**Background**

Builders of machine tools and handling machines need a strong AC servo motor with a 180 mm square flange to turn ball screws and rollers directly. The servo drive and its cables already exist. Stopping and holding without power are left to the machine.

**Goals**

- Give 48 N m continuously up to 1500 rpm and 36 N m at 2000 rpm, which is 7.5 kW, and 120 N m for a few seconds.
- Run from the existing drive: three phases, up to 380 V, 20 A continuous, 54 A for a few seconds.
- Report position with 2500 lines a turn, an index and commutation signals, on a 5 V supply.

**Constraints**

- Machine side: a bore for a 114.3 mm h7 pilot, 3.2 mm high, and four M12 bolts on a 200 mm circle, fitted from the motor's side.
- Shaft end: 35 mm h6, reaching 65 mm from the mounting face, with a 10 x 8 x 50 key and an M12 end thread.
- Shaft loads: 784 N across, 36 mm in front of the mounting face, and 392 N along.
- Room: 400 mm behind the mounting face. Within the 180 mm square, except on top, where connections, with no plugs in them, may reach 175 mm above the shaft's axis.
- Mass: 45 kg at most.
- Surroundings: still air from -20 to 50 °C, with the flange on a machine casting that takes heat away. IP65 except at the shaft opening. Some customers have oil at the shaft, so a shaft seal must be possible without other new pieces.
- Winding within insulation class F.
- Cables end in round plugs: four pins for power, fifteen for the encoder. Each plug must come off without opening the motor.
- 5,000 motors a year. It is a middle-priced product, and cost matters.

# The design

## What 48 N m in a 180 mm square asks for

The bolts take the corners of the square, so the active core must be round, about 160 mm outside. That leaves a 93 mm bore. Torque then comes from length. With a 180 mm stack and a mean gap radius of 46 mm, the shear is 48 / (2π × 0.046² × 0.18) = 20 kPa, a usual value without a fan. At 120 N m it is 50 kPa.

The other load cases are the side load on the shaft, heat in 50 °C air, and supply voltage at 2000 rpm.

| Choice | Taken | Alternative | Why it loses |
|---|---|---|---|
| Torque | 180 mm stack, direct | 90 mm stack with fan | Needs 40 kPa: twice the slot current, four times the copper heat per millimetre |
| Winding | 12 slots, 10 poles | 12 slots, 8 poles | Winding factor 0.866 against 0.933; when hot, the same turns need 20.9 A against 19.4 |
| Housing | Extrusion | Die casting | 1° of draft over 265 mm is 4.6 mm a side |
| Core in housing | Bonded | Dry shrink of 0.25 mm | Stamping and boring tolerances can leave 0.13 mm, which is gone at about 91 °C |
| Fixed bearing | Front | Rear | The output end would shift with frame heat |

## Twelve coils, ten poles, a 0.7 mm gap

Each coil sits on one tooth, so its end turns stay short, about 20.6 mm beyond the core. It has 20 turns of seven 0.85 mm wires. A phase of four coils has about 0.23 Ω hot, so copper loss at 19.4 A is 3 × 19.4² × 0.23 = 260 W. With iron and other losses I expect about 470 W.

The rotor carries forty neodymium tiles, 4.4 mm thick, on ten flats. At 2000 rpm a 29 g tile pulls outward with 0.029 × 0.043 × 209² = 55 N. Over 983 mm² of glue that is 0.06 MPa. A 0.4 mm glass band backs up the glue. Over the band the rotor is 91.6 mm across, which leaves 0.7 mm clear all round.

## Keeping a steel core tight in a hot aluminium frame

The core is 159.9 mm in a 160 mm seat, with epoxy between them, cured at 130 °C. There the play has grown by 11.4e-6 × 160 × 110 = 0.2 mm. The frame runs cooler than that, so it always squeezes the cured film. At 120 N m the film carries 120 / (2π × 0.08² × 0.18) = 0.017 MPa.

## Side load, heat growth and the two bearings

The front bearing, a 6308, starts 9 mm behind the mounting face. The rear one is a 6206, with centres 263.5 mm apart. The 784 N load acts 56.5 mm ahead of the front centre, so the front bearing carries 784 × 320 / 263.5 = 950 N and the rear one 170 N. With the axial load and preload, the front bearing's equivalent load is about 1.6 kN against a catalogue rating near 41 kN. That is over 100,000 h at 2000 rpm, so grease life decides.

At 80 K of warming, the frame outgrows the shaft by 11.5e-6 × 263 × 80 = 0.24 mm. The rear outer ring slides to follow, pushed by a 120 N wave washer. An O-ring in its bore keeps it from creeping.

The shaft is weakest at the keyway. Taken as a 30 mm round with the 12 mm end thread inside, it sees 23 MPa at 120 N m. At the keyway's inner end the side load adds 784 × 0.025 = 20 N m of bending, or 8 MPa. With both tripled for the notch, that makes √(24² + 3 × 69²) = 122 MPa, against about 200 MPa for C45 in fatigue. Four M8 screws tie each shield to the housing. At 15 kN each, friction holds 4 × 15,000 × 0.15 × 0.0925 = 830 N m.

## Corners for bolts, a seat for the seal

The housing's corner channels let M12 cap screws reach the flange. From bolt centre to channel root is 10.2 mm, so 20 mm washers fit and 24 mm ones do not.

The shaft is 40 mm from 4 mm in front of the mounting face, and the front shield has a 55 x 7 mm seat. A standard 40 x 55 x 7 seal therefore fits its seat. Without it, a 0.5 mm gap surrounds the shaft.

## An encoder that follows the shaft

The bought encoder sits on a 1:10 taper. A thin spring plate stops its body from turning and gives way to run-out and heat growth. Slots in the plate's feet set the commutation zero.

## How the pieces are made at 5,000 a year

| Pieces | Material | Process | What it asks of the shape |
|---|---|---|---|
| Housing | Aluminium 6063-T6 | Extruded, sawn, bored | One section throughout; seats widen to the rear |
| Shields, cover, connector block | Aluminium A380 | Die-cast, turned or milled | Draft, cored pockets, thin walls |
| Stator and rotor sheets, 360 each | M400-50A | Stamped in one progressive die | Rotor sheet fits inside the stator bore |
| Tooth insulators | PPS-GF40 | Injection-moulded | Draft, even walls |
| Slot liners, separators, wedges | Polyester film, aramid-faced | Die-cut; liners and separators folded | Flat blanks |
| Shaft | Steel C45 | Turned, milled, ground | Diameters fall away from one collar |
| Balance rings | Aluminium 6061-T6 | Turned | Plain ring |
| Bearing retainer | Steel DC01 | Stamped, zinc-plated | Flat |
| Spring plate | Stainless 301 | Stamped, bent | Open bends |
| Gaskets | Silicone foam | Die-cut | Flat |

Magnets, bearings, encoder, receptacles, seals, wire and screws are bought.

## Leads kept away from the rotor

The connector block stands at the housing's rear end. The centre of its lead hole lies between the rear end turns and the rear spigot. Three 4 mm² leads drop through a silicone sleeve and lie on the end turns beside the coil links, laced to eleven of them. The earth lead has its own screw into the housing. The encoder harness has a service loop, so the cover can be lifted before it is unplugged.

## Order of assembly and service

1. Stack the stator core and feed in its ready-wound coils, then bond it in from the rear.
2. Fit the connector block and lace the leads while both ends are open.
3. Build and balance the rotor, then add its bearings and the front shield.
4. Guide the rotor in on a fixture, because the magnets pull sideways.
5. Close the rear shield, fit and set the encoder, and close the cover.

The encoder can be changed by removing the cover alone. A rear bearing change also needs the encoder and rear shield off.

## Check against the brief

- **48 N m to 1500 rpm, 120 N m peak, on 20 and 54 A:** to be tested. With the magnets at their hottest, I estimate that 19 turns a coil would need 20.4 and 56 A, just too much for the drive. The 20th turn brings these to 20.4 × 19/20 = 19.4 A and 56 × 19/20 = 53.2 A; whether the fuller slots can still be wound has to be tried.
- **36 N m at 2000 rpm on 380 V:** to be tested. At 20 °C the motor generates an estimated 343 V there, 17 V of it from the 20th turn. At -20 °C the magnets are about 5% stronger, which makes 343 × 1.05 = 360 V, and the winding's own drop under load must fit in what is left.
- **Position signals:** met by the bought encoder, with 2500 lines, index and commutation tracks on 5 V.
- **Flange, pilot, shaft end:** met, with a 114.3 mm h7 pilot 3.2 mm high, four clearance holes for M12 on 200 mm, and a 35 mm h6 shaft reaching 65 mm, with its 10 x 8 x 50 key and M12 thread. The bolts must be cap screws with 20 mm washers, which clear the housing by only 0.2 mm. Where a channel is 0.3 mm tight, their 13 mm bores let them shift 0.5 mm outward.
- **Shaft loads:** met by calculation, with 122 of about 200 MPa in the shaft and over 100,000 h in the front bearing. Grease life is to be tested.
- **Room:** met, 355 of 400 mm behind the face, 180 mm wide, and 154 of 175 mm above the axis with caps on.
- **Mass:** about 40 kg estimated, to be weighed.
- **-20 to 50 °C, class F:** to be tested. I expect 140 °C in the winding against 155. On a small steel plate the encoder may reach 112 °C, close to its 120 °C limit.
- **IP65 except at the shaft:** to be tested. All joints have O-rings or gaskets.
- **Shaft seal:** not met yet. The seat is there, but at 2000 rpm the lip runs at 4.2 m/s, which calls for about 55 HRC. The shaft is drawn as plain C45, so its 40 mm journal must be hardened and ground without twist.
- **Plugs:** met, with four- and fifteen-pin receptacles on top.
- **Volume:** the processes suit 5,000 a year, except that feeding in 12 × 5,000 = 60,000 coils must first be timed on the trial stator.
- **Cost:** not costed. Parts, tools and hours must be priced before release.

One hazard remains: there is no temperature sensor in the winding, so it depends on the drive's overload trip. That trip can't feel poor cooling, so a thermal switch in the end turns must open the machine's stop circuit before the insulation burns, through a small sealed plug of its own, as the power and encoder plugs have no free pin.

The model that follows doesn't have this switch. Before release, its bed in the end turns, its opening temperature, the way of its leads past the rotor and a sealed place for its plug on top must be worked out. A trial stator must also be wound, and measured for its current hot, and for its voltage cold at 36 N m and 2000 rpm.

design.py (build123d, millimetres) builds the pieces and their assembly, and ends with product, the parts list, where each made piece names the folder of its shop programs. Its other words: bodies: what moves as one, the first standing still; joins: how the copies of a body hold; joints: a tree, each at 0 in the pose drawn; cables: drawn only; order: each copy with the way it comes from, and how far; show: about six seconds of the product at work; stands: false if it is held, hung or bolted down; mounted: what a wall, door or bench holds; in_place: wound, tied or threaded where it sits; yearly: how many are made in a year; spec: the ratings, loads, sizes and flows of such a product; drives: what moves each axis; tolerances: datums, sizes and fits that matter, by piece. Part 1 of 2:

FILE: design.py
"""AC servo motor, 180 mm flange, long frame: 380 V, 48 N m, 12 slots, 10 poles, 2500-line encoder.

Pieces on the motor's axis are drawn with z along it, pointing to the rear, and y up.
A station is a distance behind the mounting face.
"""
import math
from functools import cache

from build123d import *


# Frame
FRAME = 180
HALF = FRAME / 2
CHANNEL = 59  # axis to the walls of the corner channels
CHANNEL_BEVEL = 9
FLANGE_T = 18
HOUSING_L = 265
REAR_T = 17
HOUSING_END = FLANGE_T + HOUSING_L
REAR_FACE = HOUSING_END + REAR_T
TIE_R, TIE_ANGLE = 92.5, 60  # the shield screws stand in a pinwheel
TIE_D, TIE_L, TIE_HOLE, TIE_RECESS, TIE_GRIP = 8, 25, 9, 14.5, 7
TIE_THREAD = 20

# Die castings and threads
STOCK = 0.5  # on machined faces
DRAFT_OUT, DRAFT_IN = 1.2, 2
WALL = 4
LEAD_IN = 0.5
RUN_OUT = 0.04
PITCH = {3: 0.5, 4: 0.7, 5: 0.8, 8: 1.25, 12: 1.75}
TAP_DRILL = {3: 2.5, 4: 3.3, 5: 4.2, 8: 6.8, 12: 10.2}
CLEARANCE = {3: 3.4, 4: 4.5, 5: 5.5}

# Housing
GROOVE_W, GROOVE_PITCH, GROOVE_R = 3, 6.5, 0.5
GROOVE_LAST = 52.5
SIDE_GROOVES, SIDE_GROOVE_DEPTH = 6, 2.5
TOP_GROOVES, TOP_GROOVE_DEPTH = 3, 1.5
STRIP_W, STRIP_GROOVE_W, STRIP_GROOVE_DEPTH = 61, 3.5, 4
CHANNEL_GROOVES, CHANNEL_GROOVE_DEPTH = (78, 84.5), 1.2
EXTRUDED_BORE = 156
FRONT_SEAT, STATOR_SEAT, REAR_SEAT = 158, 160, 162
LEAD_HOLE, LEAD_SPOT = 14, (0, -8)  # from the block's middle, with y to the front
EARTH_SCREW_D, EARTH_SPOT = 5, (-8, 9.5)

# Shields
SPIGOT_L, SPIGOT_PLAY, SPIGOT_WALL = 7, 0.04, 3.5
CORD, SEAL_GROOVE_W, SEAL_GROOVE_DEPTH, SEAL_OFFSET = 2, 2.7, 1.6, 3.5  # O-rings
RIBS, RIB_T, FRONT_WEB, REAR_WEB = 8, 3, 7, 9.5
POCKET_WALL, POCKET_R, POCKET_FLOOR_R = 3.5, 1.3, 0.6
CORE_SLOT_W, CORE_SLOT_R, CORE_SLOT_SPAN = 5, 84.5, (46, 54)  # cores the rear shield under each channel
FLANGE_CORNER_D = 233
BOLT_CIRCLE, BOLT_HOLE = 200, 13.5  # 180 frame servo flange; the channels take ISO 4762 M12 cap screws on ISO 7092 washers, 20 across, at 55 N m
PILOT_D, PILOT_H, PILOT_WALL = 114.3, 3.2, 4  # 180 frame servo pilot, h7
FRONT_BEARING = (40, 90, 23)  # 6308
FRONT_BEARING_AT, FRONT_SHOULDER_D, FRONT_PASSAGE = 9, 80, 41
WEB_AT, CLIP_ROOM_D, CLIP_ROOM_AT = 4, 56, 6.5  # the front shield's web lies behind its mounting face
# This type is sold with a keyway and no oil seal, so its IP65 leaves out the shaft's passage, where the bearing's own seals
# stand. The shield serves the whole series, and has the seat for the optional seal, DIN 3760 40 x 55 x 7
OIL_SEAL_D, OIL_SEAL_W = 55, 7
OIL_SEAL_FLOOR = OIL_SEAL_W - PILOT_H
FRONT_BEARING_END = FRONT_BEARING_AT + FRONT_BEARING[2]
FRONT_HUB_END = FRONT_BEARING_END - 0.25  # the retainer nips the outer ring by 0.07 to 0.31
RETAINER_D, RETAINER_T, RETAINER_SCREW_R, RETAINER_THREAD = 141, 3, 63, 11
REAR_BEARING = (30, 62, 16)  # 6206
REAR_BORE, REAR_HUB_WALL = REAR_BEARING[1], 5  # H6: the outer ring slides
CREEP_GROOVE_DEPTH = 1.7  # a greased O-ring in the bore centres the outer ring in the warm shield and keeps it from creeping
REAR_BEARING_AT, REAR_PASSAGE = HOUSING_END - SPIGOT_L, 22
WAVE_OD, WAVE_ID, WAVE_T, WAVE_H = 61.6, 52.3, 0.7, 2.7  # 4.5 high when free; tolerances and heat leave it 2.6 to 3.4, or 135 to 80 N
SHIM_ID, SHIM_OD, SHIM_T = 50, 61.8, 1.1
REAR_BORE_L = REAR_BEARING[2] + WAVE_H + SHIM_T
COVER_PILOT_D, COVER_LAND_D = 88.4, 10  # the cover seats on a land round each screw
PAD_R, PAD_D, PAD_H, PAD_THREAD = 35, 7.5, 4, 6.5  # pads under the feet of the encoder's spring plate

# Stator
SHEET, SHEETS = 0.5, 360
STACK = SHEET * SHEETS
STACK_AT = 60
STACK_END = STACK_AT + STACK
STACK_MIDDLE = STACK_AT + STACK / 2
# The core is bonded in with epoxy, cured at 130 C, where the play has grown to 0.3. The frame never runs so hot, and so
# always grips the cured film: by 0.2 when cold and by 0.03 at 113 C, its hottest. The film bears 0.02 MPa of shear at
# 120 N m, and the losses cross it with 2 K. It takes the place of a dry shrink fit of 0.25
STATOR_D = STATOR_SEAT - 0.1
SLOTS, STATOR_BORE, TOOTH_W, SLOT_OPENING, SLOT_R = 12, 93, 14.5, 3.5, 1
SLOT_ANGLE = 360 / SLOTS
SHOE_BACK, SLOT_FLOOR = 50.6, 71  # along a slot
TROUGH_FROM, TROUGH_TO = 49.5, 71.6  # along a tooth: between its insulator's lip and cheek
PEG_AT, PEG_HOLE, PEG_L = 76, 3, 3
LINER_T, LINER_OUT, LINER_MOUTH = 0.3, 3, 4  # its lips fold over the backs of the shoes
WEDGE_W, WEDGE_T = 10.6, 0.5  # it laps each lip by 3.3
WEDGE_AT = SHOE_BACK + LINER_T
SEPARATOR_LIP, SEPARATOR_OUT = 4.5, 15  # phase insulation: it laps wedge and liner, and stands out between the end turns
SEPARATOR_FROM, SEPARATOR_TO = WEDGE_AT + WEDGE_T, SLOT_FLOOR - LINER_T
CHEEK_T, CHEEK_REACH, LIP_H, NOSE_RISE, NOSE_WALL = 2, 16, 2.5, LINER_OUT, 1.8
NOSE_TOP = NOSE_RISE + TOOTH_W / 2
LACE_GROOVE_W, LACE_GROOVE_DEPTH, LACE_W, LACE_T = 3, 1.5, 2, 0.8
COIL_FROM, COIL_TO, COIL_R = 51.5, 70.9, 0.8  # along a tooth

# Rotor
POLES, TILES = 10, 4
TILE_PITCH, TILE_JOINT = STACK / TILES, 0.3  # the glued joints let a row of tiles go in between the balance rings
TILE_L = TILE_PITCH - TILE_JOINT
ROTOR_FLAT, MAGNET_W, MAGNET_T, PIP_H = 41, 22, 4.4, 1
BAND_T = 0.4
CORE_BORE, CORE_FIT = 50, 0.06
DRIVE_GROOVE_W, DRIVE_GROOVE_FLOOR = 8, 22  # a tongue of each sheet lies in it and sets the flats in line
ROTOR_HOLE, ROTOR_HOLE_R = 5, 33
RING_D, RING_T, RING_FIT = 88, 8, 0.1  # the balance rings are shrunk on at 180 C, and stay tight on the hot rotor
RING_BORE = CORE_BORE + CORE_FIT - RING_FIT

# Shaft
SHAFT_D, SHAFT_OUT, SHAFT_STEP = 35, 65, -4
KEY_W, KEY_H, KEY_L, KEYWAY_DEPTH, KEY_AT = 10, 8, 50, 5, -36  # DIN 6885 A
KEYWAY_W = KEY_W - 0.03  # the middle of P9
END_THREAD_D, END_THREAD_L, END_CENTRE_D = 12, 25, 15
JOURNAL_FIT = 0.01  # the middle of k5
FRONT_JOURNAL, REAR_JOURNAL = FRONT_BEARING[0] + JOURNAL_FIT, REAR_BEARING[0] + JOURNAL_FIT
CLIP_T, CLIP_GROOVE_D, CLIP_GROOVE_W = 1.75, 37.5, 1.85  # DIN 471
FRONT_NECK_D, COLLAR_D, COLLAR_T, REAR_NECK_D, TAIL_D = 50, 55, 6, 38, 20
TAPER_D, TAPER_L, TAPER = 9, 10, 1 / 10
TAIL_THREAD, TAIL_CENTRE_D = 11, 5.5

# Encoder
PLATE_T, PLATE_D, PLATE_BORE, PLATE_BEND_R = 0.3, 48, 32, 1.2
LEG_W, LEG_R, LEG_H, FOOT_END, FOOT_TRIM = 14, 28, 8, 39.5, 4  # two legs stand on the shield; the slots in their feet trim the commutation zero
ARM_R, ARM_SCREW_AT, ARM_L, ARM_TRIM = 25.5, 11, 16.5, 2  # two arms hold the encoder; their slots take up the lengths of shaft, taper and frame
FEET_AT = REAR_FACE + PAD_H
PLATE_AT = FEET_AT + LEG_H
ENCODER_AT = PLATE_AT + 2
ARM_SCREWS_AT = PLATE_AT + ARM_SCREW_AT
ENCODER_D, ENCODER_L, HUB_D, HUB_L = 48, 33, 15, 27
ENCODER_BOSS_D, ENCODER_THREAD = 8, 7
TAPER_AT = ENCODER_AT + 2
SHAFT_END = TAPER_AT + TAPER_L
PLUG_W, PLUG_T, PLUG_H, PLUG_OFFSET, PLUG_SEAT = 18, 5, 9, 27, 2
PLUG_AT = ENCODER_AT + 14

# Encoder cover
GASKET_T, GASKET_GAP = 1.5, 1  # closed-cell silicone foam, squeezed until metal meets metal
COVER_AT = REAR_FACE + GASKET_GAP
CUP_R, COVER_L, COVER_FLAT_R, COVER_SLOPE, COVER_DRAFT = 54, 54, 38.5, 22, 0.75
COVER_WALL = 3.2
FOOT_R, FOOT_T = 60, 4
FINS, FIN_PITCH, FIN_T = 9, 8.1, 3.4
SIDE_FIN_TIP, LOW_FIN_TIP, FIN_CROWN_R = 57.5, 66, 85  # the tips lie on flat arcs
COVER_SCREW_R, COVER_BOSS_R, COVER_SCREW_SEAT, COVER_RECESS = 52, 6, 42.5, 9.5
COVER_SCREW_L, COVER_THREAD, COVER_INNER_BOSS_R = 50, 9, 7.5
TOWER_W, TOWER_TOP, TOWER_L, TOWER_SOCKET = 41.5, 86, 47, 24.5
TOWER_ROOF, TOWER_HOLE = 5.5, 25

# Connector block
BLOCK_W, BLOCK_H, BLOCK_DRAFT = 50, 37, 3.5
BLOCK_AT = HOUSING_END - BLOCK_W / 2
BLOCK_ROOM, BLOCK_FLOOR, BLOCK_SCREW_X, BLOCK_THREAD = 38, 5, 12.5, 6.5
BLOCK_RIM, BLOCK_LAND_D, BLOCK_PASSAGE = 2, 9, 15.5  # rim and lands seat on the housing

# Receptacles: flange, screw square, barrel, height; caps: body, rim, skirt, top
POWER_SOCKET, POWER_CAP = (42, 32, 36, 25), (41.5, 43, 17, 27)
SIGNAL_SOCKET, SIGNAL_CAP = (38, 30, 33, 25), (37, 40, 16.5, 27)
SOCKET_FLANGE_T, CAP_GASKET_T, CAP_TOP_T, STRAP_W, STRAP_T, STRAP_FLARE = 3, 1.5, 2, 9, 1.5, 4
SOCKET_TAIL_D, SOCKET_TAIL_L, CUP_L, CAP_GRIP = 24, 8, 5, 0.45
POWER_PIN_D, POWER_PIN_R = 4.5, 6.5  # size 6 contacts
SOCKET_SEAT = CAP_GASKET_T - 0.2  # the flange squeezes the cap's gasket
WASHER, LOCK_WASHER = (3.2, 7, 0.5), (6.2, 1.3, 0.8)  # bore, outside, thickness; outside, section, thickness
EARTH_WASHER, EARTH_LOCK_WASHER = (5.3, 10, 1), (9.2, 1.8, 1.2)
LUG_W, LUG_T, LUG_REACH, LUG_TUBE, LUG_BORE, LUG_BARREL = 8.5, 1.7, 15.75, 4.8, 3.1, 7

# Wiring
LEAD_D, EARTH_D, LINK_D, HARNESS_D = 4, 3.4, 3.4, 5
LINK_AT, LINK_LANES, LEAD_LANES = STACK_END + 23, (53.4, 56.8, 60.2), (64, 68)  # links and leads lie side by side on the rear end turns
TOP_TOOTH = SLOTS // 4  # the leads come down behind it
LACED_TEETH = [k for k in range(SLOTS) if k != TOP_TOOTH]
EARTH_LOOP_R, HARNESS_R = 16.3, 38  # the bights that let a receptacle or the cover be lifted off
SLEEVE_BORE, SLEEVE_D, SLEEVE_L, SLEEVE_OUT = 11, 14.4, 17, 1.5

# Labels
LABEL_T = 0.2
RATING_LABEL, RATING_LABEL_AT = (31, 44, 2), 148  # width, length, corner
WARNING_LABEL = (31, 41, 0.5)

BOTTOM = (Align.CENTER, Align.CENTER, Align.MIN)
TOP = (Align.CENTER, Align.CENTER, Align.MAX)


def tan(degrees):
    return math.tan(math.radians(degrees))


def polar(radius, degrees):
    return radius * math.cos(math.radians(degrees)), radius * math.sin(math.radians(degrees))


def circle_of(radius, first, count=4):
    return [polar(radius, first + 360 * k / count) for k in range(count)]


def square_of(side):
    return circle_of(side / math.sqrt(2), 45)


TIES = circle_of(TIE_R, TIE_ANGLE)
BOLTS = circle_of(BOLT_CIRCLE / 2, 45)
RETAINER_SCREWS = circle_of(RETAINER_SCREW_R, 45)
COVER_SCREWS = circle_of(COVER_SCREW_R, 45)
PADS = circle_of(PAD_R, 0, 2)
BLOCK_SCREWS = circle_of(BLOCK_SCREW_X, 0, 2)
BLOCK_HOLES = {4: BLOCK_SCREWS, EARTH_SCREW_D: [EARTH_SPOT]}


# ---------------------------------------------------------------- shared features

def turned(points):
    """The solid of revolution about z of a list of (radius, z) or (radius, z, fillet)."""
    with BuildPart() as body:
        with BuildSketch(Plane.XZ) as half:
            Polygon(*[point[:2] for point in points], align=None)
            for r, z, *rounded in points:
                if rounded:
                    fillet(half.vertices().sort_by_distance((r, z, 0))[0], rounded[0])
        revolve(axis=Axis.Z)
    return body.part


def drill_depth(d, thread):
    """How deep the full diameter of a tap drill goes."""
    return thread + 2.5 * PITCH[d]


def tapped(d, thread):
    """A blind tapped hole, down from z = 0: thread, run-out and the drill's point."""
    r, deep = TAP_DRILL[d] / 2, drill_depth(d, thread)
    return turned([(0, 0), (d / 2, 0), (d / 2, -thread), (r, -thread), (r, -deep), (0, -deep - r * tan(20))])


def drafted(sketch, z_from, z_to, angle=DRAFT_IN, end_r=1.2):
    """A casting's body or core: the sketch at z_from, narrowing to a rounded end at z_to."""
    way = Vector(0, 0, math.copysign(1, z_to - z_from))
    solids = []
    for face in sketch.faces():
        with BuildPart() as body:
            extrude(face.moved(Location((0, 0, z_from))), amount=abs(z_to - z_from), dir=way)
            draft(body.faces().filter_by(lambda wall: abs(wall.normal_at().Z) < 0.5), Plane((0, 0, z_from), z_dir=way), angle)
            if end_r:
                fillet(body.edges().filter_by_position(Axis.Z, z_to - 0.01, z_to + 0.01), end_r)
        solids += body.solids()
    return Part(solids)


def cross_outline(inset=0):
    """The square frame less its four corner channels."""
    out, wall = HALF - inset, CHANNEL - inset
    root = wall + CHANNEL_BEVEL + inset * (2 - math.sqrt(2))
    corner = [Vector(out, wall), Vector(root, wall), Vector(wall, root), Vector(wall, out)]
    with BuildSketch() as outline:
        Polygon(*[p.rotate(Axis.Z, 90 * k) for k in range(4) for p in corner], align=None)
        fillet(outline.vertices(), 1.5)
    return outline.sketch


def tie_boss(web):
    """The metal round a shield screw, with its web to the spigot."""
    with BuildSketch() as boss:
        with Locations(TIES[0]):
            Circle(TIE_RECESS / 2 + 2.5)
            Rectangle(20, web, rotation=TIE_ANGLE, align=(Align.MAX, Align.CENTER))
    return boss.sketch


def rim_pockets(spigot_d, web):
    """Pockets that core a shield's rim where the housing's end covers it"""
    with BuildSketch() as pocket:
        with Locations((POCKET_WALL - CHANNEL, HALF - POCKET_WALL)):
            Rectangle(2 * (CHANNEL - POCKET_WALL), 30, align=(Align.MIN, Align.MAX))
        Circle(spigot_d / 2 + 1, mode=Mode.SUBTRACT)
        add(tie_boss(web), mode=Mode.SUBTRACT)
        add(pocket.faces().sort_by(SortBy.AREA)[-1], mode=Mode.REPLACE)
        fillet(corners(pocket), POCKET_R)
    with BuildSketch() as pockets:
        with PolarLocations(0, 4):
            add(pocket.sketch)
    return pockets.sketch


def corner_pockets():
    """Pockets in the mounting face that core the flange's corners round the bolts' bosses"""
    with BuildSketch() as pocket:
        with Locations((HALF - POCKET_WALL, HALF - POCKET_WALL)):
            Rectangle(43, HALF - POCKET_WALL - CHANNEL, align=(Align.MAX, Align.MAX))
        Circle(FLANGE_CORNER_D / 2 - POCKET_WALL, mode=Mode.INTERSECT)
        Circle(FRONT_SEAT / 2 - 0.5, mode=Mode.SUBTRACT)
        add(tie_boss(FRONT_WEB), mode=Mode.SUBTRACT)
        with Locations(BOLTS[0]):
            Circle(BOLT_HOLE / 2 + POCKET_WALL, mode=Mode.SUBTRACT)
            Rectangle(20, 6, rotation=45, align=(Align.MIN, Align.CENTER), mode=Mode.SUBTRACT)
            Rectangle(10, 20, align=(Align.CENTER, Align.MAX), mode=Mode.SUBTRACT)
        fillet(corners(pocket), POCKET_R)
    with BuildSketch() as pockets:
        with PolarLocations(0, 4):
            add(pocket.sketch)
    return pockets.sketch


def corners(sketch):
    """The vertices at which a sketch's edges meet at an angle."""
    ends = [(edge @ t, edge % t) for edge in sketch.edges() for t in (0, 1)]
    found = []
    for vertex in sketch.vertices():
        at = Vector(vertex)
        ways = [way for end, way in ends if (end - at).length < 1e-4]
        if len(ways) == 2 and ways[0].cross(ways[1]).length > 0.05:
            found.append(vertex)
    return found


def bays(hub_r, rim_r, bosses, boss_r):
    """The bays between a shield's hub, rim, ribs and bosses."""
    with BuildSketch() as sectors:
        Circle(rim_r)
        Circle(hub_r, mode=Mode.SUBTRACT)
        with PolarLocations(0, RIBS // 2, 0, 180):
            Rectangle(FRAME, RIB_T, mode=Mode.SUBTRACT)
        with Locations(*bosses):
            Circle(boss_r, mode=Mode.SUBTRACT)
        fillet(corners(sectors), 3)
    return sectors.sketch


def spigot_profile(seat_d, face, way):
    """(radius, z) from the face outward along a spigot: O-ring groove, lead-in and end."""
    r = (seat_d - SPIGOT_PLAY) / 2
    root, near, far = seat_d / 2 - SEAL_GROOVE_DEPTH, SEAL_OFFSET - SEAL_GROOVE_W / 2, SEAL_OFFSET + SEAL_GROOVE_W / 2
    steps = [(r, 0), (r, near), (root, near), (root, far), (r, far), (r, SPIGOT_L - LEAD_IN), (r - LEAD_IN, SPIGOT_L)]
    return [(radius, face + way * z) for radius, z in steps]


# ---------------------------------------------------------------- frame

def housing_section():
    """The extrusion's outline. Its underside repeats the top."""
    with BuildSketch() as section:
        add(cross_outline())
        for side in (1, -1):
            for across in (1, -1):
                places = [across * (GROOVE_LAST - k * GROOVE_PITCH) for k in range(SIDE_GROOVES)]
                with Locations(*[(side * HALF, y) for y in places]):
                    Rectangle(2 * SIDE_GROOVE_DEPTH, GROOVE_W, mode=Mode.SUBTRACT)
                with Locations(*[(x, side * HALF) for x in places[:TOP_GROOVES]]):
                    Rectangle(GROOVE_W, 2 * TOP_GROOVE_DEPTH, mode=Mode.SUBTRACT)
                with Locations((across * (STRIP_W + STRIP_GROOVE_W) / 2, side * HALF)):
                    Rectangle(STRIP_GROOVE_W, 2 * STRIP_GROOVE_DEPTH, mode=Mode.SUBTRACT)
                with Locations(*[(side * x, across * CHANNEL) for x in CHANNEL_GROOVES]):
                    Rectangle(GROOVE_W, 2 * CHANNEL_GROOVE_DEPTH, mode=Mode.SUBTRACT)
                with Locations(*[(side * CHANNEL, across * y) for y in CHANNEL_GROOVES]):
                    Rectangle(2 * CHANNEL_GROOVE_DEPTH, GROOVE_W, mode=Mode.SUBTRACT)
        fillet(corners(section), GROOVE_R)
    return section.sketch


def housing_bore():
    """(radius, z) from the front: spigot seat, the stator's shoulder and seat, rear spigot seat."""
    front, seat, rear = FRONT_SEAT / 2, STATOR_SEAT / 2, REAR_SEAT / 2
    shoulder, end = STACK_AT - FLANGE_T, STACK_END - FLANGE_T
    return [(front + 0.6, 0), (front, 1.5), (front, shoulder), (seat, shoulder), (seat, end + 1), (rear, end + 4), (rear, HOUSING_L - 1.5), (rear + 0.6, HOUSING_L)]


def under_block(spots):
    """The housing's (x, z) of spots in the block's floor."""
    return [(x, BLOCK_AT - FLANGE_T - y) for x, y in spots]


def make_housing():
    with BuildPart() as housing:
        extrude(housing_section(), amount=HOUSING_L)
        add(turned([(0, 0), *housing_bore(), (0, HOUSING_L)]), mode=Mode.SUBTRACT)
        with Locations(*[Location((x, y, HOUSING_L)) for x, y in TIES], *[Location((x, y, 0), (180, 0, 0)) for x, y in TIES]):
            add(tapped(TIE_D, TIE_THREAD), mode=Mode.SUBTRACT)
        with BuildSketch(Plane.XZ.offset(-HALF)):
            for d, spots in {LEAD_HOLE: [LEAD_SPOT], **BLOCK_HOLES}.items():
                with Locations(*under_block(spots)):
                    Circle(d / 2)
        extrude(amount=15, mode=Mode.SUBTRACT)
    return housing.part


def tie_recess(height):
    """The cored hole and head recess of a shield screw; z = 0 lies on the housing."""
    hole, recess = TIE_HOLE / 2, TIE_RECESS / 2
    return turned([(0, -STOCK), (hole, -STOCK), (hole + 0.4, TIE_GRIP), (recess - 0.3, TIE_GRIP, 0.5), (recess + 0.15, height), (0, height)])


@cache
def front_shield_casting():
    seat, shoulder, passage, clip = FRONT_BEARING[1] / 2, FRONT_SHOULDER_D / 2, FRONT_PASSAGE / 2, CLIP_ROOM_D / 2
    pilot, spigot, rim_top, hub_top = PILOT_D / 2, FRONT_SEAT / 2, FLANGE_T + SPIGOT_L + STOCK, FRONT_HUB_END + STOCK
    hub, rim, back, nose, web = seat + WALL, spigot - SPIGOT_WALL, FLANGE_T + STOCK, -PILOT_H - STOCK, WEB_AT + WALL
    seal, seal_floor = OIL_SEAL_D / 2, OIL_SEAL_FLOOR - STOCK
    with BuildPart() as casting:
        with BuildSketch(Plane.XY.offset(back)) as flange:
            Rectangle(FRAME, FRAME)
            Circle(FLANGE_CORNER_D / 2, mode=Mode.INTERSECT)
            fillet(flange.vertices(), 3)
        extrude(amount=-back - STOCK, taper=DRAFT_OUT)
        add(turned([(0, back), (spigot + 0.7, back), (spigot + STOCK, rim_top), (rim - 1, rim_top), (rim - 2, back + 2, 1), (RETAINER_D / 2 - 1.5, hub_top), (0, hub_top)]))
        add(turned([(0, -STOCK), (rim, -STOCK), (rim - 0.4, WEB_AT, 1.5), (0, WEB_AT)]), mode=Mode.SUBTRACT)  # relief in the mounting face
        add(turned([(0, WEB_AT + 1), (seal + WALL + 2.5, WEB_AT + 1), (seal + WALL + 2.5, WEB_AT), (seal + WALL, WEB_AT, 1.5), (seal + WALL - 0.4, nose), (0, nose)]))  # the oil seal's boss
        add(turned([(pilot + 2.5, WEB_AT + 1), (pilot + 2.5, WEB_AT), (pilot + 0.8, WEB_AT, 1), (pilot + STOCK, nose), (pilot - PILOT_WALL, nose), (pilot - PILOT_WALL - 0.5, WEB_AT, 1),
                    (pilot - PILOT_WALL - 2.5, WEB_AT), (pilot - PILOT_WALL - 2.5, WEB_AT + 1)]))
        add(drafted(bays(hub, rim, RETAINER_SCREWS, 5), hub_top + 0.5, web), mode=Mode.SUBTRACT)
        add(drafted(rim_pockets(FRONT_SEAT, FRONT_WEB), back, WALL, end_r=POCKET_FLOOR_R), mode=Mode.SUBTRACT)
        add(drafted(corner_pockets(), -STOCK, FLANGE_T - WALL, end_r=POCKET_FLOOR_R), mode=Mode.SUBTRACT)
        add(turned([(0, hub_top), (seat - 0.25, hub_top), (seat - 0.85, FRONT_BEARING_AT + STOCK, 0.6), (shoulder, FRONT_BEARING_AT + STOCK), (shoulder - 1.5, web, 1), (clip, web, 0.6),
                    (clip - 0.4, CLIP_ROOM_AT, 0.6), (passage - STOCK, CLIP_ROOM_AT), (passage - 0.8, seal_floor), (seal - 0.7, seal_floor, 0.6), (seal - 0.25, nose), (0, nose)]), mode=Mode.SUBTRACT)
        with Locations(*RETAINER_SCREWS):  # the bosses are cored from both ends
            add(turned([(0, WEB_AT - 1), (3.3, WEB_AT - 1), (2.5, 13, 1), (0, 13)]), mode=Mode.SUBTRACT)
            add(turned([(0, hub_top), (1.9, hub_top), (1.4, hub_top - 10, 0.6), (0, hub_top - 10)]), mode=Mode.SUBTRACT)
        with Locations(*[(x, y, -STOCK) for x, y in BOLTS]):
            Cone(BOLT_HOLE / 2 - 0.25, BOLT_HOLE / 2 - 1, back + STOCK, align=BOTTOM, mode=Mode.SUBTRACT)
        with Locations(*[Location((x, y, FLANGE_T), (180, 0, 0)) for x, y in TIES]):
            add(tie_recess(FLANGE_T + STOCK), mode=Mode.SUBTRACT)
    return casting.part


def make_front_shield():
    seat, pilot, seal, passage, far = FRONT_BEARING[1] / 2, PILOT_D / 2, OIL_SEAL_D / 2, FRONT_PASSAGE / 2, FRAME
    with BuildPart() as shield:
        add(front_shield_casting())
        add(turned([(0, OIL_SEAL_FLOOR), (seal, OIL_SEAL_FLOOR), (seal, LEAD_IN - PILOT_H), (seal + LEAD_IN, -PILOT_H), (pilot - LEAD_IN, -PILOT_H), (pilot, LEAD_IN - PILOT_H), (pilot, 0),
                    (far, 0), (far, -10), (0, -10)]), mode=Mode.SUBTRACT)  # oil seal's seat, pilot and mounting face
        add(turned([(far, FLANGE_T), *spigot_profile(FRONT_SEAT, FLANGE_T, 1), (FRONT_SEAT / 2 - SPIGOT_WALL - 2, FLANGE_T + SPIGOT_L), (RETAINER_D / 2, FRONT_HUB_END), (seat + LEAD_IN, FRONT_HUB_END),
                    (seat, FRONT_HUB_END - LEAD_IN), (seat, FRONT_BEARING_AT), (passage, FRONT_BEARING_AT), (passage, -1), (0, -1), (0, 40), (far, 40)]), mode=Mode.SUBTRACT)  # spigot and bearing seat
        with Locations(*BOLTS):
            Cylinder(BOLT_HOLE / 2, 3 * FLANGE_T, mode=Mode.SUBTRACT)
        with Locations(*[(x, y, FRONT_HUB_END) for x, y in RETAINER_SCREWS]):
            add(tapped(5, RETAINER_THREAD), mode=Mode.SUBTRACT)
    return shield.part


@cache
def rear_shield_casting():
    seat, spigot, passage, end = REAR_BEARING[1] / 2, REAR_SEAT / 2, REAR_PASSAGE / 2, -SPIGOT_L - STOCK
    hub, rim, floor, pilot, top = seat + REAR_HUB_WALL, spigot - SPIGOT_WALL, REAR_BORE_L - SPIGOT_L - STOCK, COVER_PILOT_D / 2, REAR_T + PAD_H + STOCK
    with BuildPart() as casting:
        add(drafted(cross_outline(), -STOCK, REAR_T, DRAFT_OUT, 0.8))
        add(turned([(0, 0), (spigot + 0.7, 0), (spigot + STOCK, end), (rim - 1, end), (rim - 2, -1, 1), (hub + 8, -1, 3), (hub + 1, end), (0, end)]))
        add(turned([(pilot + 1, REAR_T - 1), (pilot + 1, REAR_T), (pilot + 0.1, REAR_T, 0.5), (pilot - 0.1, top, 0.8), (pilot - 2.6, top, 0.8), (pilot - 3, REAR_T, 0.8), (pilot - 4.5, REAR_T), (pilot - 4.5, REAR_T - 1)]))
        with Locations(*[(x, y, REAR_T) for x, y in PADS]):
            Cone(PAD_D / 2 + 0.3, PAD_D / 2, PAD_H + STOCK, align=BOTTOM)
        with Locations(*[(x, y, REAR_T) for x, y in COVER_SCREWS]):
            Cone(COVER_LAND_D / 2, COVER_LAND_D / 2 - 0.1, GASKET_GAP, align=BOTTOM)
        add(drafted(bays(hub, rim, COVER_SCREWS, 3.5), end - 0.5, REAR_T - WALL), mode=Mode.SUBTRACT)
        add(drafted(rim_pockets(REAR_SEAT, REAR_WEB), -STOCK, REAR_T - WALL, end_r=POCKET_FLOOR_R), mode=Mode.SUBTRACT)
        with BuildSketch(mode=Mode.PRIVATE) as slots:
            with PolarLocations(0, 4):
                SlotArc(Edge.make_circle(CORE_SLOT_R, Plane.XY, *CORE_SLOT_SPAN), CORE_SLOT_W)
        add(drafted(slots.sketch, -STOCK, REAR_T - WALL, end_r=POCKET_FLOOR_R), mode=Mode.SUBTRACT)
        add(turned([(0, end), (seat - 0.25, end), (seat - 0.85, floor, 0.6), (passage - STOCK, floor), (passage - 0.8, REAR_T), (0, REAR_T)]), mode=Mode.SUBTRACT)
        with Locations(*TIES):
            add(tie_recess(REAR_T), mode=Mode.SUBTRACT)
    return casting.part


def make_rear_shield():
    seat, floor, passage, far = REAR_BORE / 2, REAR_BORE_L - SPIGOT_L, REAR_PASSAGE / 2, FRAME
    with BuildPart() as shield:
        add(rear_shield_casting())
        split(bisect_by=Plane.XY.offset(REAR_T + PAD_H), keep=Keep.BOTTOM)  # pads and pilot
        add(turned([(far, 0), *spigot_profile(REAR_SEAT, 0, -1), (seat + LEAD_IN, -SPIGOT_L), (seat, LEAD_IN - SPIGOT_L), (seat, floor), (passage, floor),
                    (passage, REAR_T + 1), (0, REAR_T + 1), (0, -20), (far, -20)]), mode=Mode.SUBTRACT)  # spigot and bearing seat
        with Locations((0, 0, REAR_BEARING[2] / 2 - SPIGOT_L)):
            Cylinder(seat + CREEP_GROOVE_DEPTH, SEAL_GROOVE_W, mode=Mode.SUBTRACT)
        with Locations(*[(x, y, REAR_T + GASKET_GAP) for x, y in COVER_SCREWS]):
            add(tapped(4, COVER_THREAD), mode=Mode.SUBTRACT)
        with Locations(*[(x, y, REAR_T + PAD_H) for x, y in PADS]):
            add(tapped(3, PAD_THREAD), mode=Mode.SUBTRACT)
    return shield.part


def cover_foot():
    """The land on which the cover sits."""
    with BuildSketch() as foot:
        Circle(FOOT_R)
        with Locations((SIDE_FIN_TIP - FIN_CROWN_R, 0)):
            Circle(FIN_CROWN_R, mode=Mode.INTERSECT)
        with Locations((FIN_CROWN_R - SIDE_FIN_TIP, 0)):
            Circle(FIN_CROWN_R, mode=Mode.INTERSECT)
    return foot.sketch


def cover_fins():
    """The cup with its bosses, level fins on both sides and upright ones above and below."""
    rows = [FIN_PITCH * (k - FINS // 2) for k in range(FINS)]
    with BuildSketch() as outline:
        Circle(CUP_R)
        with Locations(*COVER_SCREWS):
            Circle(COVER_BOSS_R)
        for row in rows:
            drop = FIN_CROWN_R - math.sqrt(FIN_CROWN_R**2 - row**2)
            with Locations((0, row)):
                Rectangle(2 * (SIDE_FIN_TIP - drop), FIN_T)
            with Locations((row, 0)):
                Rectangle(FIN_T, LOW_FIN_TIP - drop, align=(Align.CENTER, Align.MAX))
                if abs(row) > TOWER_W / 2:
                    Rectangle(FIN_T, math.sqrt(FOOT_R**2 - row**2), align=(Align.CENTER, Align.MIN))
        fillet(corners(outline), 1)
    return outline.sketch


def cover_room():
    with BuildSketch() as room:
        Circle(CUP_R - COVER_WALL)
        with Locations(*COVER_SCREWS):
            Circle(COVER_INNER_BOSS_R, mode=Mode.SUBTRACT)
        fillet(corners(room), 3)
    return room.sketch


def tower_outline(inset, top):
    with BuildSketch() as tower:
        RectangleRounded(TOWER_W - 2 * inset, top - 30, 2.5 if inset else 1.5, align=(Align.CENTER, Align.MIN))
    return tower.sketch.moved(Location((0, 30)))


def cover_crown(inset):
    """All that lies under the cover's flat end and its sloping edge."""
    top, flat, far = COVER_L - inset, COVER_FLAT_R - inset * tan(COVER_SLOPE / 2), 75
    return turned([(0, -5), (far, -5), (far, top - (far - flat) * tan(COVER_SLOPE)), (flat, top), (0, top)])


@cache
def encoder_cover_casting():
    with BuildPart() as room:
        add(drafted(cover_room(), -STOCK, COVER_L, 1.3, 0))
        add(cover_crown(COVER_WALL), mode=Mode.INTERSECT)
        fillet(room.faces().sort_by(Axis.Z)[-2].outer_wire().edges(), 1)
        add(drafted(tower_outline(COVER_WALL - 0.2, TOWER_TOP - TOWER_ROOF + 0.5), -STOCK, TOWER_L - COVER_WALL, 1.3))
    with BuildPart() as casting:
        add(drafted(cover_fins(), -STOCK, COVER_L, COVER_DRAFT, 0))
        add(cover_crown(0), mode=Mode.INTERSECT)
        add(drafted(cover_foot(), -STOCK, FOOT_T, DRAFT_IN, 0))
        add(drafted(tower_outline(0, TOWER_TOP + 1), -STOCK, TOWER_L, COVER_DRAFT, 0.8))
        add(room.part, mode=Mode.SUBTRACT)
        with Locations(*COVER_SCREWS):  # cored screw passages
            add(turned([(0, -STOCK), (3.5, -STOCK), (2.4, COVER_SCREW_SEAT - WALL, 0.8), (0, COVER_SCREW_SEAT - WALL)]), mode=Mode.SUBTRACT)
        with BuildSketch(mode=Mode.PRIVATE) as notches:
            with PolarLocations(COVER_SCREW_R + COVER_RECESS / 2, 4, 45):
                SlotCenterToCenter(COVER_RECESS, COVER_RECESS + 0.5)
        add(drafted(notches.sketch, COVER_L, COVER_SCREW_SEAT, end_r=0.5), mode=Mode.SUBTRACT)
    return casting.part


def make_encoder_cover():
    with BuildPart() as cover:
        add(encoder_cover_casting())
        split(bisect_by=Plane.XY, keep=Keep.TOP)
        split(bisect_by=Plane.XZ.offset(-TOWER_TOP), keep=Keep.TOP)
        with Locations(*[(x, y, COVER_SCREW_SEAT) for x, y in COVER_SCREWS]):
            Cylinder(CLEARANCE[4] / 2, COVER_L, align=TOP, mode=Mode.SUBTRACT)
        with BuildSketch(Plane.XZ.offset(-TOWER_TOP)):
            with Locations((0, TOWER_SOCKET)):
                Circle(TOWER_HOLE / 2)
                with Locations(*square_of(SIGNAL_SOCKET[1])):
                    Circle(3 / 2)
        extrude(amount=TOWER_ROOF + 2, mode=Mode.SUBTRACT)
    return cover.part


def make_cover_gasket():
    with BuildPart() as gasket:
        with BuildSketch():
            add(cover_foot())
            add(tower_outline(0, TOWER_TOP))
            add(cover_room(), mode=Mode.SUBTRACT)
            add(tower_outline(3.5, TOWER_TOP - TOWER_ROOF), mode=Mode.SUBTRACT)
            with Locations(*COVER_SCREWS):
                Circle(COVER_LAND_D / 2 + 0.2, mode=Mode.SUBTRACT)
        extrude(amount=GASKET_T)
    return gasket.part


def block_recess(play=0):
    """The gasket's room in the block's base, between the rim and the lands round the screws."""
    side = BLOCK_W - 2 * (BLOCK_RIM + play)
    with BuildSketch() as recess:
        RectangleRounded(side, side, 2)
        with Locations(*BLOCK_SCREWS, EARTH_SPOT):
            Circle(BLOCK_LAND_D / 2 + play, mode=Mode.SUBTRACT)
    return recess.sketch


@cache
def connector_block_casting():
    top = BLOCK_H + STOCK
    with BuildSketch() as outside:
        RectangleRounded(BLOCK_W, BLOCK_W, 3.5)
    with BuildSketch() as room:
        Rectangle(BLOCK_ROOM, BLOCK_ROOM)
        with Locations(*square_of(BLOCK_ROOM)):
            RectangleRounded(12.4, 12.4, 3.2, mode=Mode.SUBTRACT)  # bosses of the receptacle's screws
        fillet(corners(room), 2.2)
    with BuildPart() as casting:
        add(drafted(outside.sketch, -STOCK, top, BLOCK_DRAFT, 1.5))
        add(drafted(room.sketch, top, BLOCK_FLOOR, 1.5, 0.8), mode=Mode.SUBTRACT)
        add(drafted(block_recess(), -STOCK, GASKET_GAP, 5, 0.5), mode=Mode.SUBTRACT)
        with Locations((*LEAD_SPOT, 0)):
            Cone(BLOCK_PASSAGE / 2 - 0.3, BLOCK_PASSAGE / 2, BLOCK_FLOOR, align=BOTTOM, mode=Mode.SUBTRACT)
        with Locations(*square_of(POWER_SOCKET[1])):  # the bosses are cored from below
            add(turned([(0, -STOCK), (3, -STOCK), (2, BLOCK_H - BLOCK_THREAD, 1), (0, BLOCK_H - BLOCK_THREAD)]), mode=Mode.SUBTRACT)
    return casting.part


def make_connector_block():
    with BuildPart() as block:
        add(connector_block_casting())
        Box(FRAME, FRAME, BLOCK_H, align=BOTTOM, mode=Mode.INTERSECT)
        for d, spots in BLOCK_HOLES.items():
            with Locations(*spots):
                Cylinder(CLEARANCE[d] / 2, BLOCK_FLOOR, align=BOTTOM, mode=Mode.SUBTRACT)
        with Locations(*[(x, y, BLOCK_H) for x, y in square_of(POWER_SOCKET[1])]):
            Cylinder(3 / 2, BLOCK_THREAD + 1, align=TOP, mode=Mode.SUBTRACT)
    return block.part


def make_block_gasket():
    with BuildPart() as gasket:
        with BuildSketch():
            add(block_recess(0.3))
            with Locations(LEAD_SPOT):
                Circle(SLEEVE_D / 2, mode=Mode.SUBTRACT)
        extrude(amount=GASKET_T)
    return gasket.part


def make_bearing_retainer():
    with BuildPart() as retainer:
        with BuildSketch():
            Circle(RETAINER_D / 2)
            Circle(FRONT_SHOULDER_D / 2, mode=Mode.SUBTRACT)
            with Locations(*RETAINER_SCREWS):
                Circle(CLEARANCE[5] / 2, mode=Mode.SUBTRACT)
        extrude(amount=RETAINER_T)
    return retainer.part


def label(sizes):
    with BuildPart() as film:
        with BuildSketch():
            RectangleRounded(*sizes)
        extrude(amount=LABEL_T)
    return film.part


def make_rating_label():
    return label(RATING_LABEL)


def make_warning_label():
    return label(WARNING_LABEL)


# ---------------------------------------------------------------- stator

def slot_width(along, inset=0):
    """From the middle of a slot, which lies along x, to a face that stands inset from the tooth."""
    return along * tan(SLOT_ANGLE / 2) - (TOOTH_W / 2 + inset) / math.cos(math.radians(SLOT_ANGLE / 2))


def slot_corners(inset=0):
    """Down one tooth from the back of its shoe, across the slot's floor and up the other tooth."""
    mouth, floor = SHOE_BACK + inset, SLOT_FLOOR - inset
    return [Vector(x, side * slot_width(x, inset)) for x, side in ((mouth, -1), (floor, -1), (floor, 1), (mouth, 1))]


def slot_outline():
    with BuildSketch() as slot:
        Polygon(*slot_corners(), align=None)
        fillet(slot.vertices(), SLOT_R)
        with Locations((STATOR_BORE / 2 + 2, 0)):
            Rectangle(8, SLOT_OPENING)
    return slot.sketch


def make_stator_lamination():
    """A tooth lies along x. The holes guide the strip, set the stack and take the insulators' pegs."""
    with BuildPart() as sheet:
        with BuildSketch():
            Circle(STATOR_D / 2)
            Circle(STATOR_BORE / 2, mode=Mode.SUBTRACT)
            with PolarLocations(0, SLOTS, SLOT_ANGLE / 2):
                add(slot_outline(), mode=Mode.SUBTRACT)
            with PolarLocations(PEG_AT, SLOTS):
                Circle(PEG_HOLE / 2, mode=Mode.SUBTRACT)
        extrude(amount=SHEET)
    return sheet.part


def folded_film(path, length):
    """A strip of insulating film, folded to the left at each corner; path(inset) gives the corners of a face."""
    outer, inner = path(0), path(LINER_T)
    with BuildPart() as film:
        with BuildSketch():
            with BuildLine():
                FilletPolyline(*outer, radius=SLOT_R)
                FilletPolyline(*inner, radius=SLOT_R - LINER_T)
                Line(outer[0], inner[0])
                Line(outer[-1], inner[-1])
            make_face()
        extrude(amount=length, dir=(0, 0, 1))
    return film.part


def liner_path(inset):
    return [Vector(SHOE_BACK + inset, -LINER_MOUTH / 2), *slot_corners(inset), Vector(SHOE_BACK + inset, LINER_MOUTH / 2)]


def make_slot_liner():
    return folded_film(liner_path, STACK + 2 * LINER_OUT)


def separator_path(inset):
    mouth, floor, web = SEPARATOR_FROM + inset, SEPARATOR_TO - inset, inset - LINER_T / 2
    return [Vector(mouth, SEPARATOR_LIP), Vector(mouth, web), Vector(floor, web), Vector(floor, SEPARATOR_LIP)]


def make_phase_separator():
    """It stands between the two coils of a slot, and its lips wrap one of them."""
    return folded_film(separator_path, STACK + 2 * SEPARATOR_OUT)


def make_slot_wedge():
    with BuildPart() as wedge:
        with BuildSketch():
            RectangleRounded(STACK + 2 * LINER_OUT, WEDGE_W, 1)
        extrude(amount=WEDGE_T)
    return wedge.part


def coil_reach(along):
    """From a tooth's middle to the outside of its coil."""
    return along * tan(SLOT_ANGLE / 2) - LINER_T / 2 / math.cos(math.radians(SLOT_ANGLE / 2))


def nose_arch(radius):
    """The outline of an insulator's nose, seen along its tooth."""
    with BuildSketch() as arch:
        with Locations((0, NOSE_RISE)):
            Circle(radius)
        Rectangle(2 * radius, 2 * radius, align=(Align.CENTER, Align.MAX), mode=Mode.SUBTRACT)
        Rectangle(2 * radius, NOSE_RISE, align=(Align.CENTER, Align.MIN))
    return arch.sketch


def upright(outline, inner, outer):
    """A wall or core across a tooth, between two places along it; it thins upward."""
    with BuildPart() as wall:
        extrude(Plane.YZ.offset(inner) * outline, amount=outer - inner, dir=(1, 0, 0))
        with BuildSketch(Plane.XZ):
            Polygon((inner, 0), (outer, 0), (outer - 0.3, 25), (inner + 0.3, 25), align=None)
        extrude(amount=25, both=True, mode=Mode.INTERSECT)
    return wall.part


def make_tooth_insulator():
    """It stands on a tooth's end (z = 0), with a peg in the yoke; the liners hold its nose between them.

    A coil's loops pass over the low lip on the bore's side, and lie against the cheek; the lacing runs under them in the groove.
    """
    r, reach, top, groove_floor = TOOTH_W / 2, CHEEK_REACH, CHEEK_REACH + NOSE_RISE + 1, NOSE_TOP - LACE_GROOVE_DEPTH
    with BuildSketch() as cheek:
        Polygon((-reach, 0), (reach, 0), (reach - 0.3, reach * 0.6), (reach / 2, top), (-reach / 2, top), (0.3 - reach, reach * 0.6), align=None)
    with BuildSketch() as hollow:
        add(nose_arch(r - NOSE_WALL))
        Rectangle(TOOTH_W, groove_floor - NOSE_WALL, align=(Align.CENTER, Align.MIN), mode=Mode.INTERSECT)
    with BuildPart() as insulator:
        extrude(Plane.YZ.offset(TROUGH_FROM - 1) * nose_arch(r), amount=TROUGH_TO - TROUGH_FROM + 2, dir=(1, 0, 0))
        add(upright(nose_arch(r + LIP_H), TROUGH_FROM - CHEEK_T, TROUGH_FROM))
        add(upright(cheek.sketch, TROUGH_TO, TROUGH_TO + CHEEK_T))
        with Locations((TROUGH_TO + 1, 0)):
            Box(PEG_AT - TROUGH_TO + 1.5, 8, CHEEK_T, align=(Align.MIN, Align.CENTER, Align.MIN))
        with Locations((PEG_AT, 0)):
            Cone(PEG_HOLE / 2 - 0.15, PEG_HOLE / 2 - 0.05, PEG_L, align=TOP)
        add(upright(hollow.sketch, TROUGH_FROM, TROUGH_TO), mode=Mode.SUBTRACT)  # cored from below
        with BuildSketch(Plane.YZ):
            with Locations((0, groove_floor)):
                Trapezoid(LACE_GROOVE_W, top, 90 + DRAFT_IN, align=(Align.CENTER, Align.MIN))
        extrude(amount=PEG_AT, mode=Mode.SUBTRACT)
    return insulator.part


def make_coil():
    """20 turns of seven 0.85 mm wires round a tooth that lies along x; over their enamel, laid square, they fill 78% of it.

    It is wound on a former, 450 a turn, which passes over shoe and lips (436), and is fed through the slots' openings a few
    wires at a time, between strips that guard the edges. The separator follows a slot's first coil, and the wedge its second.
    """
    inside, half = TOOTH_W / 2 + LINER_T, STACK / 2 + NOSE_RISE - LINER_T
    floor = SEPARATOR_TO - LINER_T
    far = [Vector(floor, -y).rotate(Axis.Z, SLOT_ANGLE / 2) for y in (slot_width(floor, LINER_T), LINER_T / 2)]
    with BuildSketch() as side:
        Polygon((COIL_FROM, inside), *far, (COIL_FROM, coil_reach(COIL_FROM)), align=None)
        fillet(side.vertices(), COIL_R)
    with BuildPart() as coil:
        extrude(side.sketch, amount=half, both=True)
        revolve(Pos(0, 0, half) * side.sketch, Axis((0, 0, half), (1, 0, 0)), 180)
        add(coil.part.rotate(Axis.X, 180))
    return coil.part


def make_lacing():
    """Two turns of cord round a rear end turn and the links and leads that lie on it."""
    top = LINK_AT - STACK_END + LEAD_D / 2
    with BuildPart() as lacing:
        with BuildSketch(Plane.XZ):
            with Locations(((COIL_FROM + COIL_TO) / 2, (NOSE_TOP + top) / 2)):
                for outside, mode in ((LACE_T, Mode.ADD), (0, Mode.SUBTRACT)):
                    RectangleRounded(COIL_TO - COIL_FROM + 2 * outside, top - NOSE_TOP + 2 * outside, COIL_R + outside, mode=mode)
        extrude(amount=LACE_W / 2, both=True)
    return lacing.part


# ---------------------------------------------------------------- rotor

def shaft_steps():
    """(diameter, from, to) of the shaft's plain lengths, front to rear."""
    collar, core_end = STACK_AT - RING_T, STACK_END + RING_T
    journal_end = REAR_BEARING_AT + REAR_BEARING[2] + 1
    return [(SHAFT_D, -SHAFT_OUT, SHAFT_STEP), (FRONT_JOURNAL, SHAFT_STEP, FRONT_BEARING_END), (FRONT_NECK_D, FRONT_BEARING_END, collar - COLLAR_T),
            (COLLAR_D, collar - COLLAR_T, collar), (CORE_BORE + CORE_FIT, collar, core_end + 2), (REAR_NECK_D, core_end + 2, REAR_BEARING_AT),
            (REAR_JOURNAL, REAR_BEARING_AT, journal_end), (TAIL_D, journal_end, ENCODER_AT - 3), (TAPER_D, ENCODER_AT - 3, TAPER_AT)]


def shaft_profile():
    """(radius, z) from the front end to the rear one, with a chamfer on every outer corner."""
    steps, points = shaft_steps(), []
    for k, (d, start, end) in enumerate(steps):
        r, edge = d / 2, 1 if d > TAIL_D else LEAD_IN
        rises, falls = k == 0 or steps[k - 1][0] < d, k + 1 < len(steps) and steps[k + 1][0] < d
        edge = LEAD_IN if d in (COLLAR_D, FRONT_NECK_D) else edge
        points += [(r - edge, start), (r, start + edge)] if rises else [(r, start)]
        points += [(r, end - edge), (r - edge, end)] if falls else [(r, end)]
    return points + [((TAPER_D - TAPER * TAPER_L) / 2, SHAFT_END)]

def make_shaft():
    with BuildPart() as shaft:
        add(turned([(0, -SHAFT_OUT), *shaft_profile(), (0, SHAFT_END)]))
        with BuildSketch(Plane.XY.offset(FRONT_BEARING_AT)):
            Circle(COLLAR_D / 2)
            Circle(CLIP_GROOVE_D / 2, mode=Mode.SUBTRACT)
        extrude(amount=-CLIP_GROOVE_W, mode=Mode.SUBTRACT)
        with BuildSketch(Plane.XZ.offset(KEYWAY_DEPTH - SHAFT_D / 2)):
            with Locations((0, KEY_AT)):
                SlotOverall(KEY_L, KEYWAY_W, rotation=90)
        extrude(amount=-KEY_H, mode=Mode.SUBTRACT)
        with BuildSketch(Plane.XZ.offset(-DRIVE_GROOVE_FLOOR)):  # open to the rear
            with Locations((0, STACK_MIDDLE + RING_T)):
                SlotCenterToCenter(STACK + 2 * RING_T, DRIVE_GROOVE_W, rotation=90)
        extrude(amount=-KEY_H, mode=Mode.SUBTRACT)
        with Locations(Location((0, 0, -SHAFT_OUT), (180, 0, 0))):
            add(tapped(END_THREAD_D, END_THREAD_L), mode=Mode.SUBTRACT)
            Cone(0, END_CENTRE_D / 2, END_CENTRE_D / 2 / tan(30), align=TOP, mode=Mode.SUBTRACT)
        with Locations((0, 0, SHAFT_END)):
            add(tapped(4, TAIL_THREAD), mode=Mode.SUBTRACT)
            Cone(0, TAIL_CENTRE_D / 2, TAIL_CENTRE_D / 2 / tan(30), align=TOP, mode=Mode.SUBTRACT)
    return shaft.part


def rotor_outline():
    """Ten flats, parted by pips that place the magnets."""
    seat, pip = MAGNET_W / 2 + 0.1, ROTOR_FLAT + PIP_H
    pole = [Vector(pip, -seat), Vector(ROTOR_FLAT, -seat), Vector(ROTOR_FLAT, seat), Vector(pip, seat)]
    return [p.rotate(Axis.Z, 360 * k / POLES) for k in range(POLES) for p in pole]


def rotor_bore():
    with BuildSketch() as bore:
        Circle(CORE_BORE / 2)
        with Locations((0, DRIVE_GROOVE_FLOOR + 0.3)):
            Rectangle(DRIVE_GROOVE_W - 0.1, 5, align=(Align.CENTER, Align.MIN), mode=Mode.SUBTRACT)  # tongue
    return bore.sketch


def make_rotor_lamination():
    with BuildPart() as sheet:
        with BuildSketch() as flat:
            Polygon(*rotor_outline(), align=None)
            add(rotor_bore(), mode=Mode.SUBTRACT)
            fillet(corners(flat), 0.25)
            with PolarLocations(ROTOR_HOLE_R, POLES):
                Circle(ROTOR_HOLE / 2, mode=Mode.SUBTRACT)
        extrude(amount=SHEET)
    return sheet.part


def make_magnet():
    with BuildPart() as tile:
        with BuildSketch() as loaf:
            with Locations((ROTOR_FLAT, 0)):
                Rectangle(2 * MAGNET_T, MAGNET_W, align=(Align.MIN, Align.CENTER))
            Circle(ROTOR_FLAT + MAGNET_T, mode=Mode.INTERSECT)
            chamfer(loaf.vertices().group_by(Axis.X)[0], 0.3)
        extrude(amount=TILE_L)
    return tile.part


def ring(bore, outside, width, edge=0.0):
    with BuildPart() as part:
        with BuildSketch():
            Circle(outside / 2)
            Circle(bore / 2, mode=Mode.SUBTRACT)
        extrude(amount=width)
        if edge:
            chamfer(part.edges().filter_by(GeomType.CIRCLE), edge)
    return part.part


def make_magnet_band():
    return ring(2 * (ROTOR_FLAT + MAGNET_T), 2 * (ROTOR_FLAT + MAGNET_T + BAND_T), STACK)


def make_balance_ring():
    return ring(RING_BORE, RING_D, RING_T, LEAD_IN)


# ---------------------------------------------------------------- encoder

def plate_ring(leg_end, arm_end):
    """The spring plate's ring, with its legs along x and its arms along y lying flat."""
    with BuildSketch() as flat:
        Circle(PLATE_D / 2)
        Rectangle(2 * leg_end, LEG_W)
        Rectangle(LEG_W, 2 * arm_end)
        fillet(flat.vertices().filter_by(lambda v: abs(Vector(v).length - PLATE_D / 2) < 0.01), 1)
        Circle(PLATE_BORE / 2, mode=Mode.SUBTRACT)
    return flat.sketch


def bent_strip(*line):
    """A leg or an arm, along a middle line of (x, z)."""
    with BuildPart() as strip:
        with BuildSketch(Plane.XZ):
            with BuildLine():
                FilletPolyline(*line, radius=PLATE_BEND_R + PLATE_T / 2)
            trace(line_width=PLATE_T)
        extrude(amount=LEG_W / 2, both=True)
    return strip.part


def make_encoder_spring_plate():
    """A cross coupling: the legs give along x, the arms along y and the ring along the axis, and all are stiff against turning.

    The encoder follows the shaft with 80 N/mm across it and 5 N/mm along it, and is held with 170 N m a radian.
    """
    middle = PLATE_T / 2
    with BuildPart() as leg:
        add(bent_strip((PLATE_D / 2 - 2, middle), (LEG_R + middle, middle), (LEG_R + middle, middle - LEG_H), (FOOT_END, middle - LEG_H)))
        fillet(leg.edges().filter_by(Axis.Z).group_by(Axis.X)[-1], 3)
        with BuildSketch(Plane.XY.offset(-LEG_H)):
            with Locations(PADS[0]):
                SlotCenterToCenter(FOOT_TRIM, CLEARANCE[3], rotation=90)
        extrude(amount=PLATE_T, mode=Mode.SUBTRACT)
    with BuildPart() as arm:
        add(bent_strip((PLATE_D / 2 - 2, middle), (ARM_R + middle, middle), (ARM_R + middle, ARM_L)))
        fillet(arm.edges().filter_by(Axis.X).group_by(Axis.Z)[-1], 3)
        with BuildSketch(Plane.YZ.offset(ARM_R)):
            with Locations((0, ARM_SCREW_AT)):
                SlotCenterToCenter(ARM_TRIM, CLEARANCE[3], rotation=90)
        extrude(amount=PLATE_T, mode=Mode.SUBTRACT)
    with BuildPart() as plate:
        extrude(plate_ring(LEG_R - PLATE_BEND_R, ARM_R - PLATE_BEND_R), amount=PLATE_T)
        for strip, first in ((leg, 0), (arm, 90)):
            with PolarLocations(0, 2, first):
                add(strip.part)
    return plate.part


def plug_outline(grip=0):
    """One cut corner keys the plug."""
    with BuildSketch() as outline:
        Rectangle(PLUG_W + grip, PLUG_T + grip)
        chamfer(outline.vertices().sort_by_distance((PLUG_W, PLUG_T))[0], 1.5)
    return outline.sketch


ARM_SEATS = [Plane((0, side * ARM_R, ARM_SCREWS_AT - ENCODER_AT), z_dir=(0, side, 0)) for side in (1, -1)]  # on the encoder's body
PLUG_PLANE = Plane(origin=(-PLUG_OFFSET, -PLUG_SEAT, PLUG_AT - ENCODER_AT), x_dir=(0, 0, 1), z_dir=(0, -1, 0))  # beside the body, facing down


def make_encoder_body():
    with BuildPart() as body:
        Cylinder(ENCODER_D / 2, ENCODER_L, align=BOTTOM)
        chamfer(body.edges().group_by(Axis.Z)[-1], 1.5)
        Hole(HUB_D / 2 + 0.03)
        with Locations(PLUG_PLANE):
            Box(PLUG_W + 3, PLUG_T + 3, 10)
        extrude(PLUG_PLANE * plug_outline(), amount=PLUG_H, mode=Mode.SUBTRACT)
        with Locations(*ARM_SEATS):
            Cylinder(ENCODER_BOSS_D / 2, ENCODER_THREAD, align=TOP)
            Cylinder(3 / 2, ENCODER_THREAD, align=TOP, mode=Mode.SUBTRACT)
    return body.part


def make_encoder_hub():
    seat = TAPER_AT - ENCODER_AT
    small = (TAPER_D - TAPER * (TAPER_L + 1)) / 2
    return turned([(TAPER_D / 2 + 0.5, 0), (HUB_D / 2, 0), (HUB_D / 2, HUB_L), (CLEARANCE[4] / 2, HUB_L), (CLEARANCE[4] / 2, seat + TAPER_L + 1), (small, seat + TAPER_L + 1), (TAPER_D / 2, seat)])


def make_encoder_plug():
    with BuildPart() as plug:
        extrude(plug_outline(0.04), amount=PLUG_H)
    return plug.part


# ---------------------------------------------------------------- connectors

def receptacle(sizes, pins, pin_d):
    """A square-flange receptacle."""
    flange, screws, barrel, height = sizes
    with BuildPart() as shell:
        with BuildSketch():
            RectangleRounded(flange, flange, 4)
            with Locations(*square_of(screws)):
                Circle(CLEARANCE[3] / 2, mode=Mode.SUBTRACT)
        extrude(amount=SOCKET_FLANGE_T)
        add(turned([(0, -SOCKET_TAIL_L), (SOCKET_TAIL_D / 2, -SOCKET_TAIL_L), (SOCKET_TAIL_D / 2, 1), (barrel / 2 - 1, 1), (barrel / 2 - 1, 7), (barrel / 2, 8), (barrel / 2, height - 2.5),
                    (barrel / 2 - 1, height - 1.5), (barrel / 2 - 3, height - 1.5), (barrel / 2 - 3, 9), (0, 9)]))
        with Locations((0, barrel / 2 - 3, 9)):
            Box(3, 3, height - 12, align=BOTTOM)  # key
        with Locations(*[(x, y, -SOCKET_TAIL_L - CUP_L) for x, y in pins]):
            Cylinder(pin_d / 2, SOCKET_TAIL_L + CUP_L + 19, align=BOTTOM)
    return shell.part


POWER_PINS = circle_of(POWER_PIN_R, 90)


def make_power_receptacle():
    return receptacle(POWER_SOCKET, POWER_PINS, POWER_PIN_D)


def make_encoder_receptacle():
    return receptacle(SIGNAL_SOCKET, circle_of(8, 0, 10) + circle_of(3.5, 0, 5), 1.5)
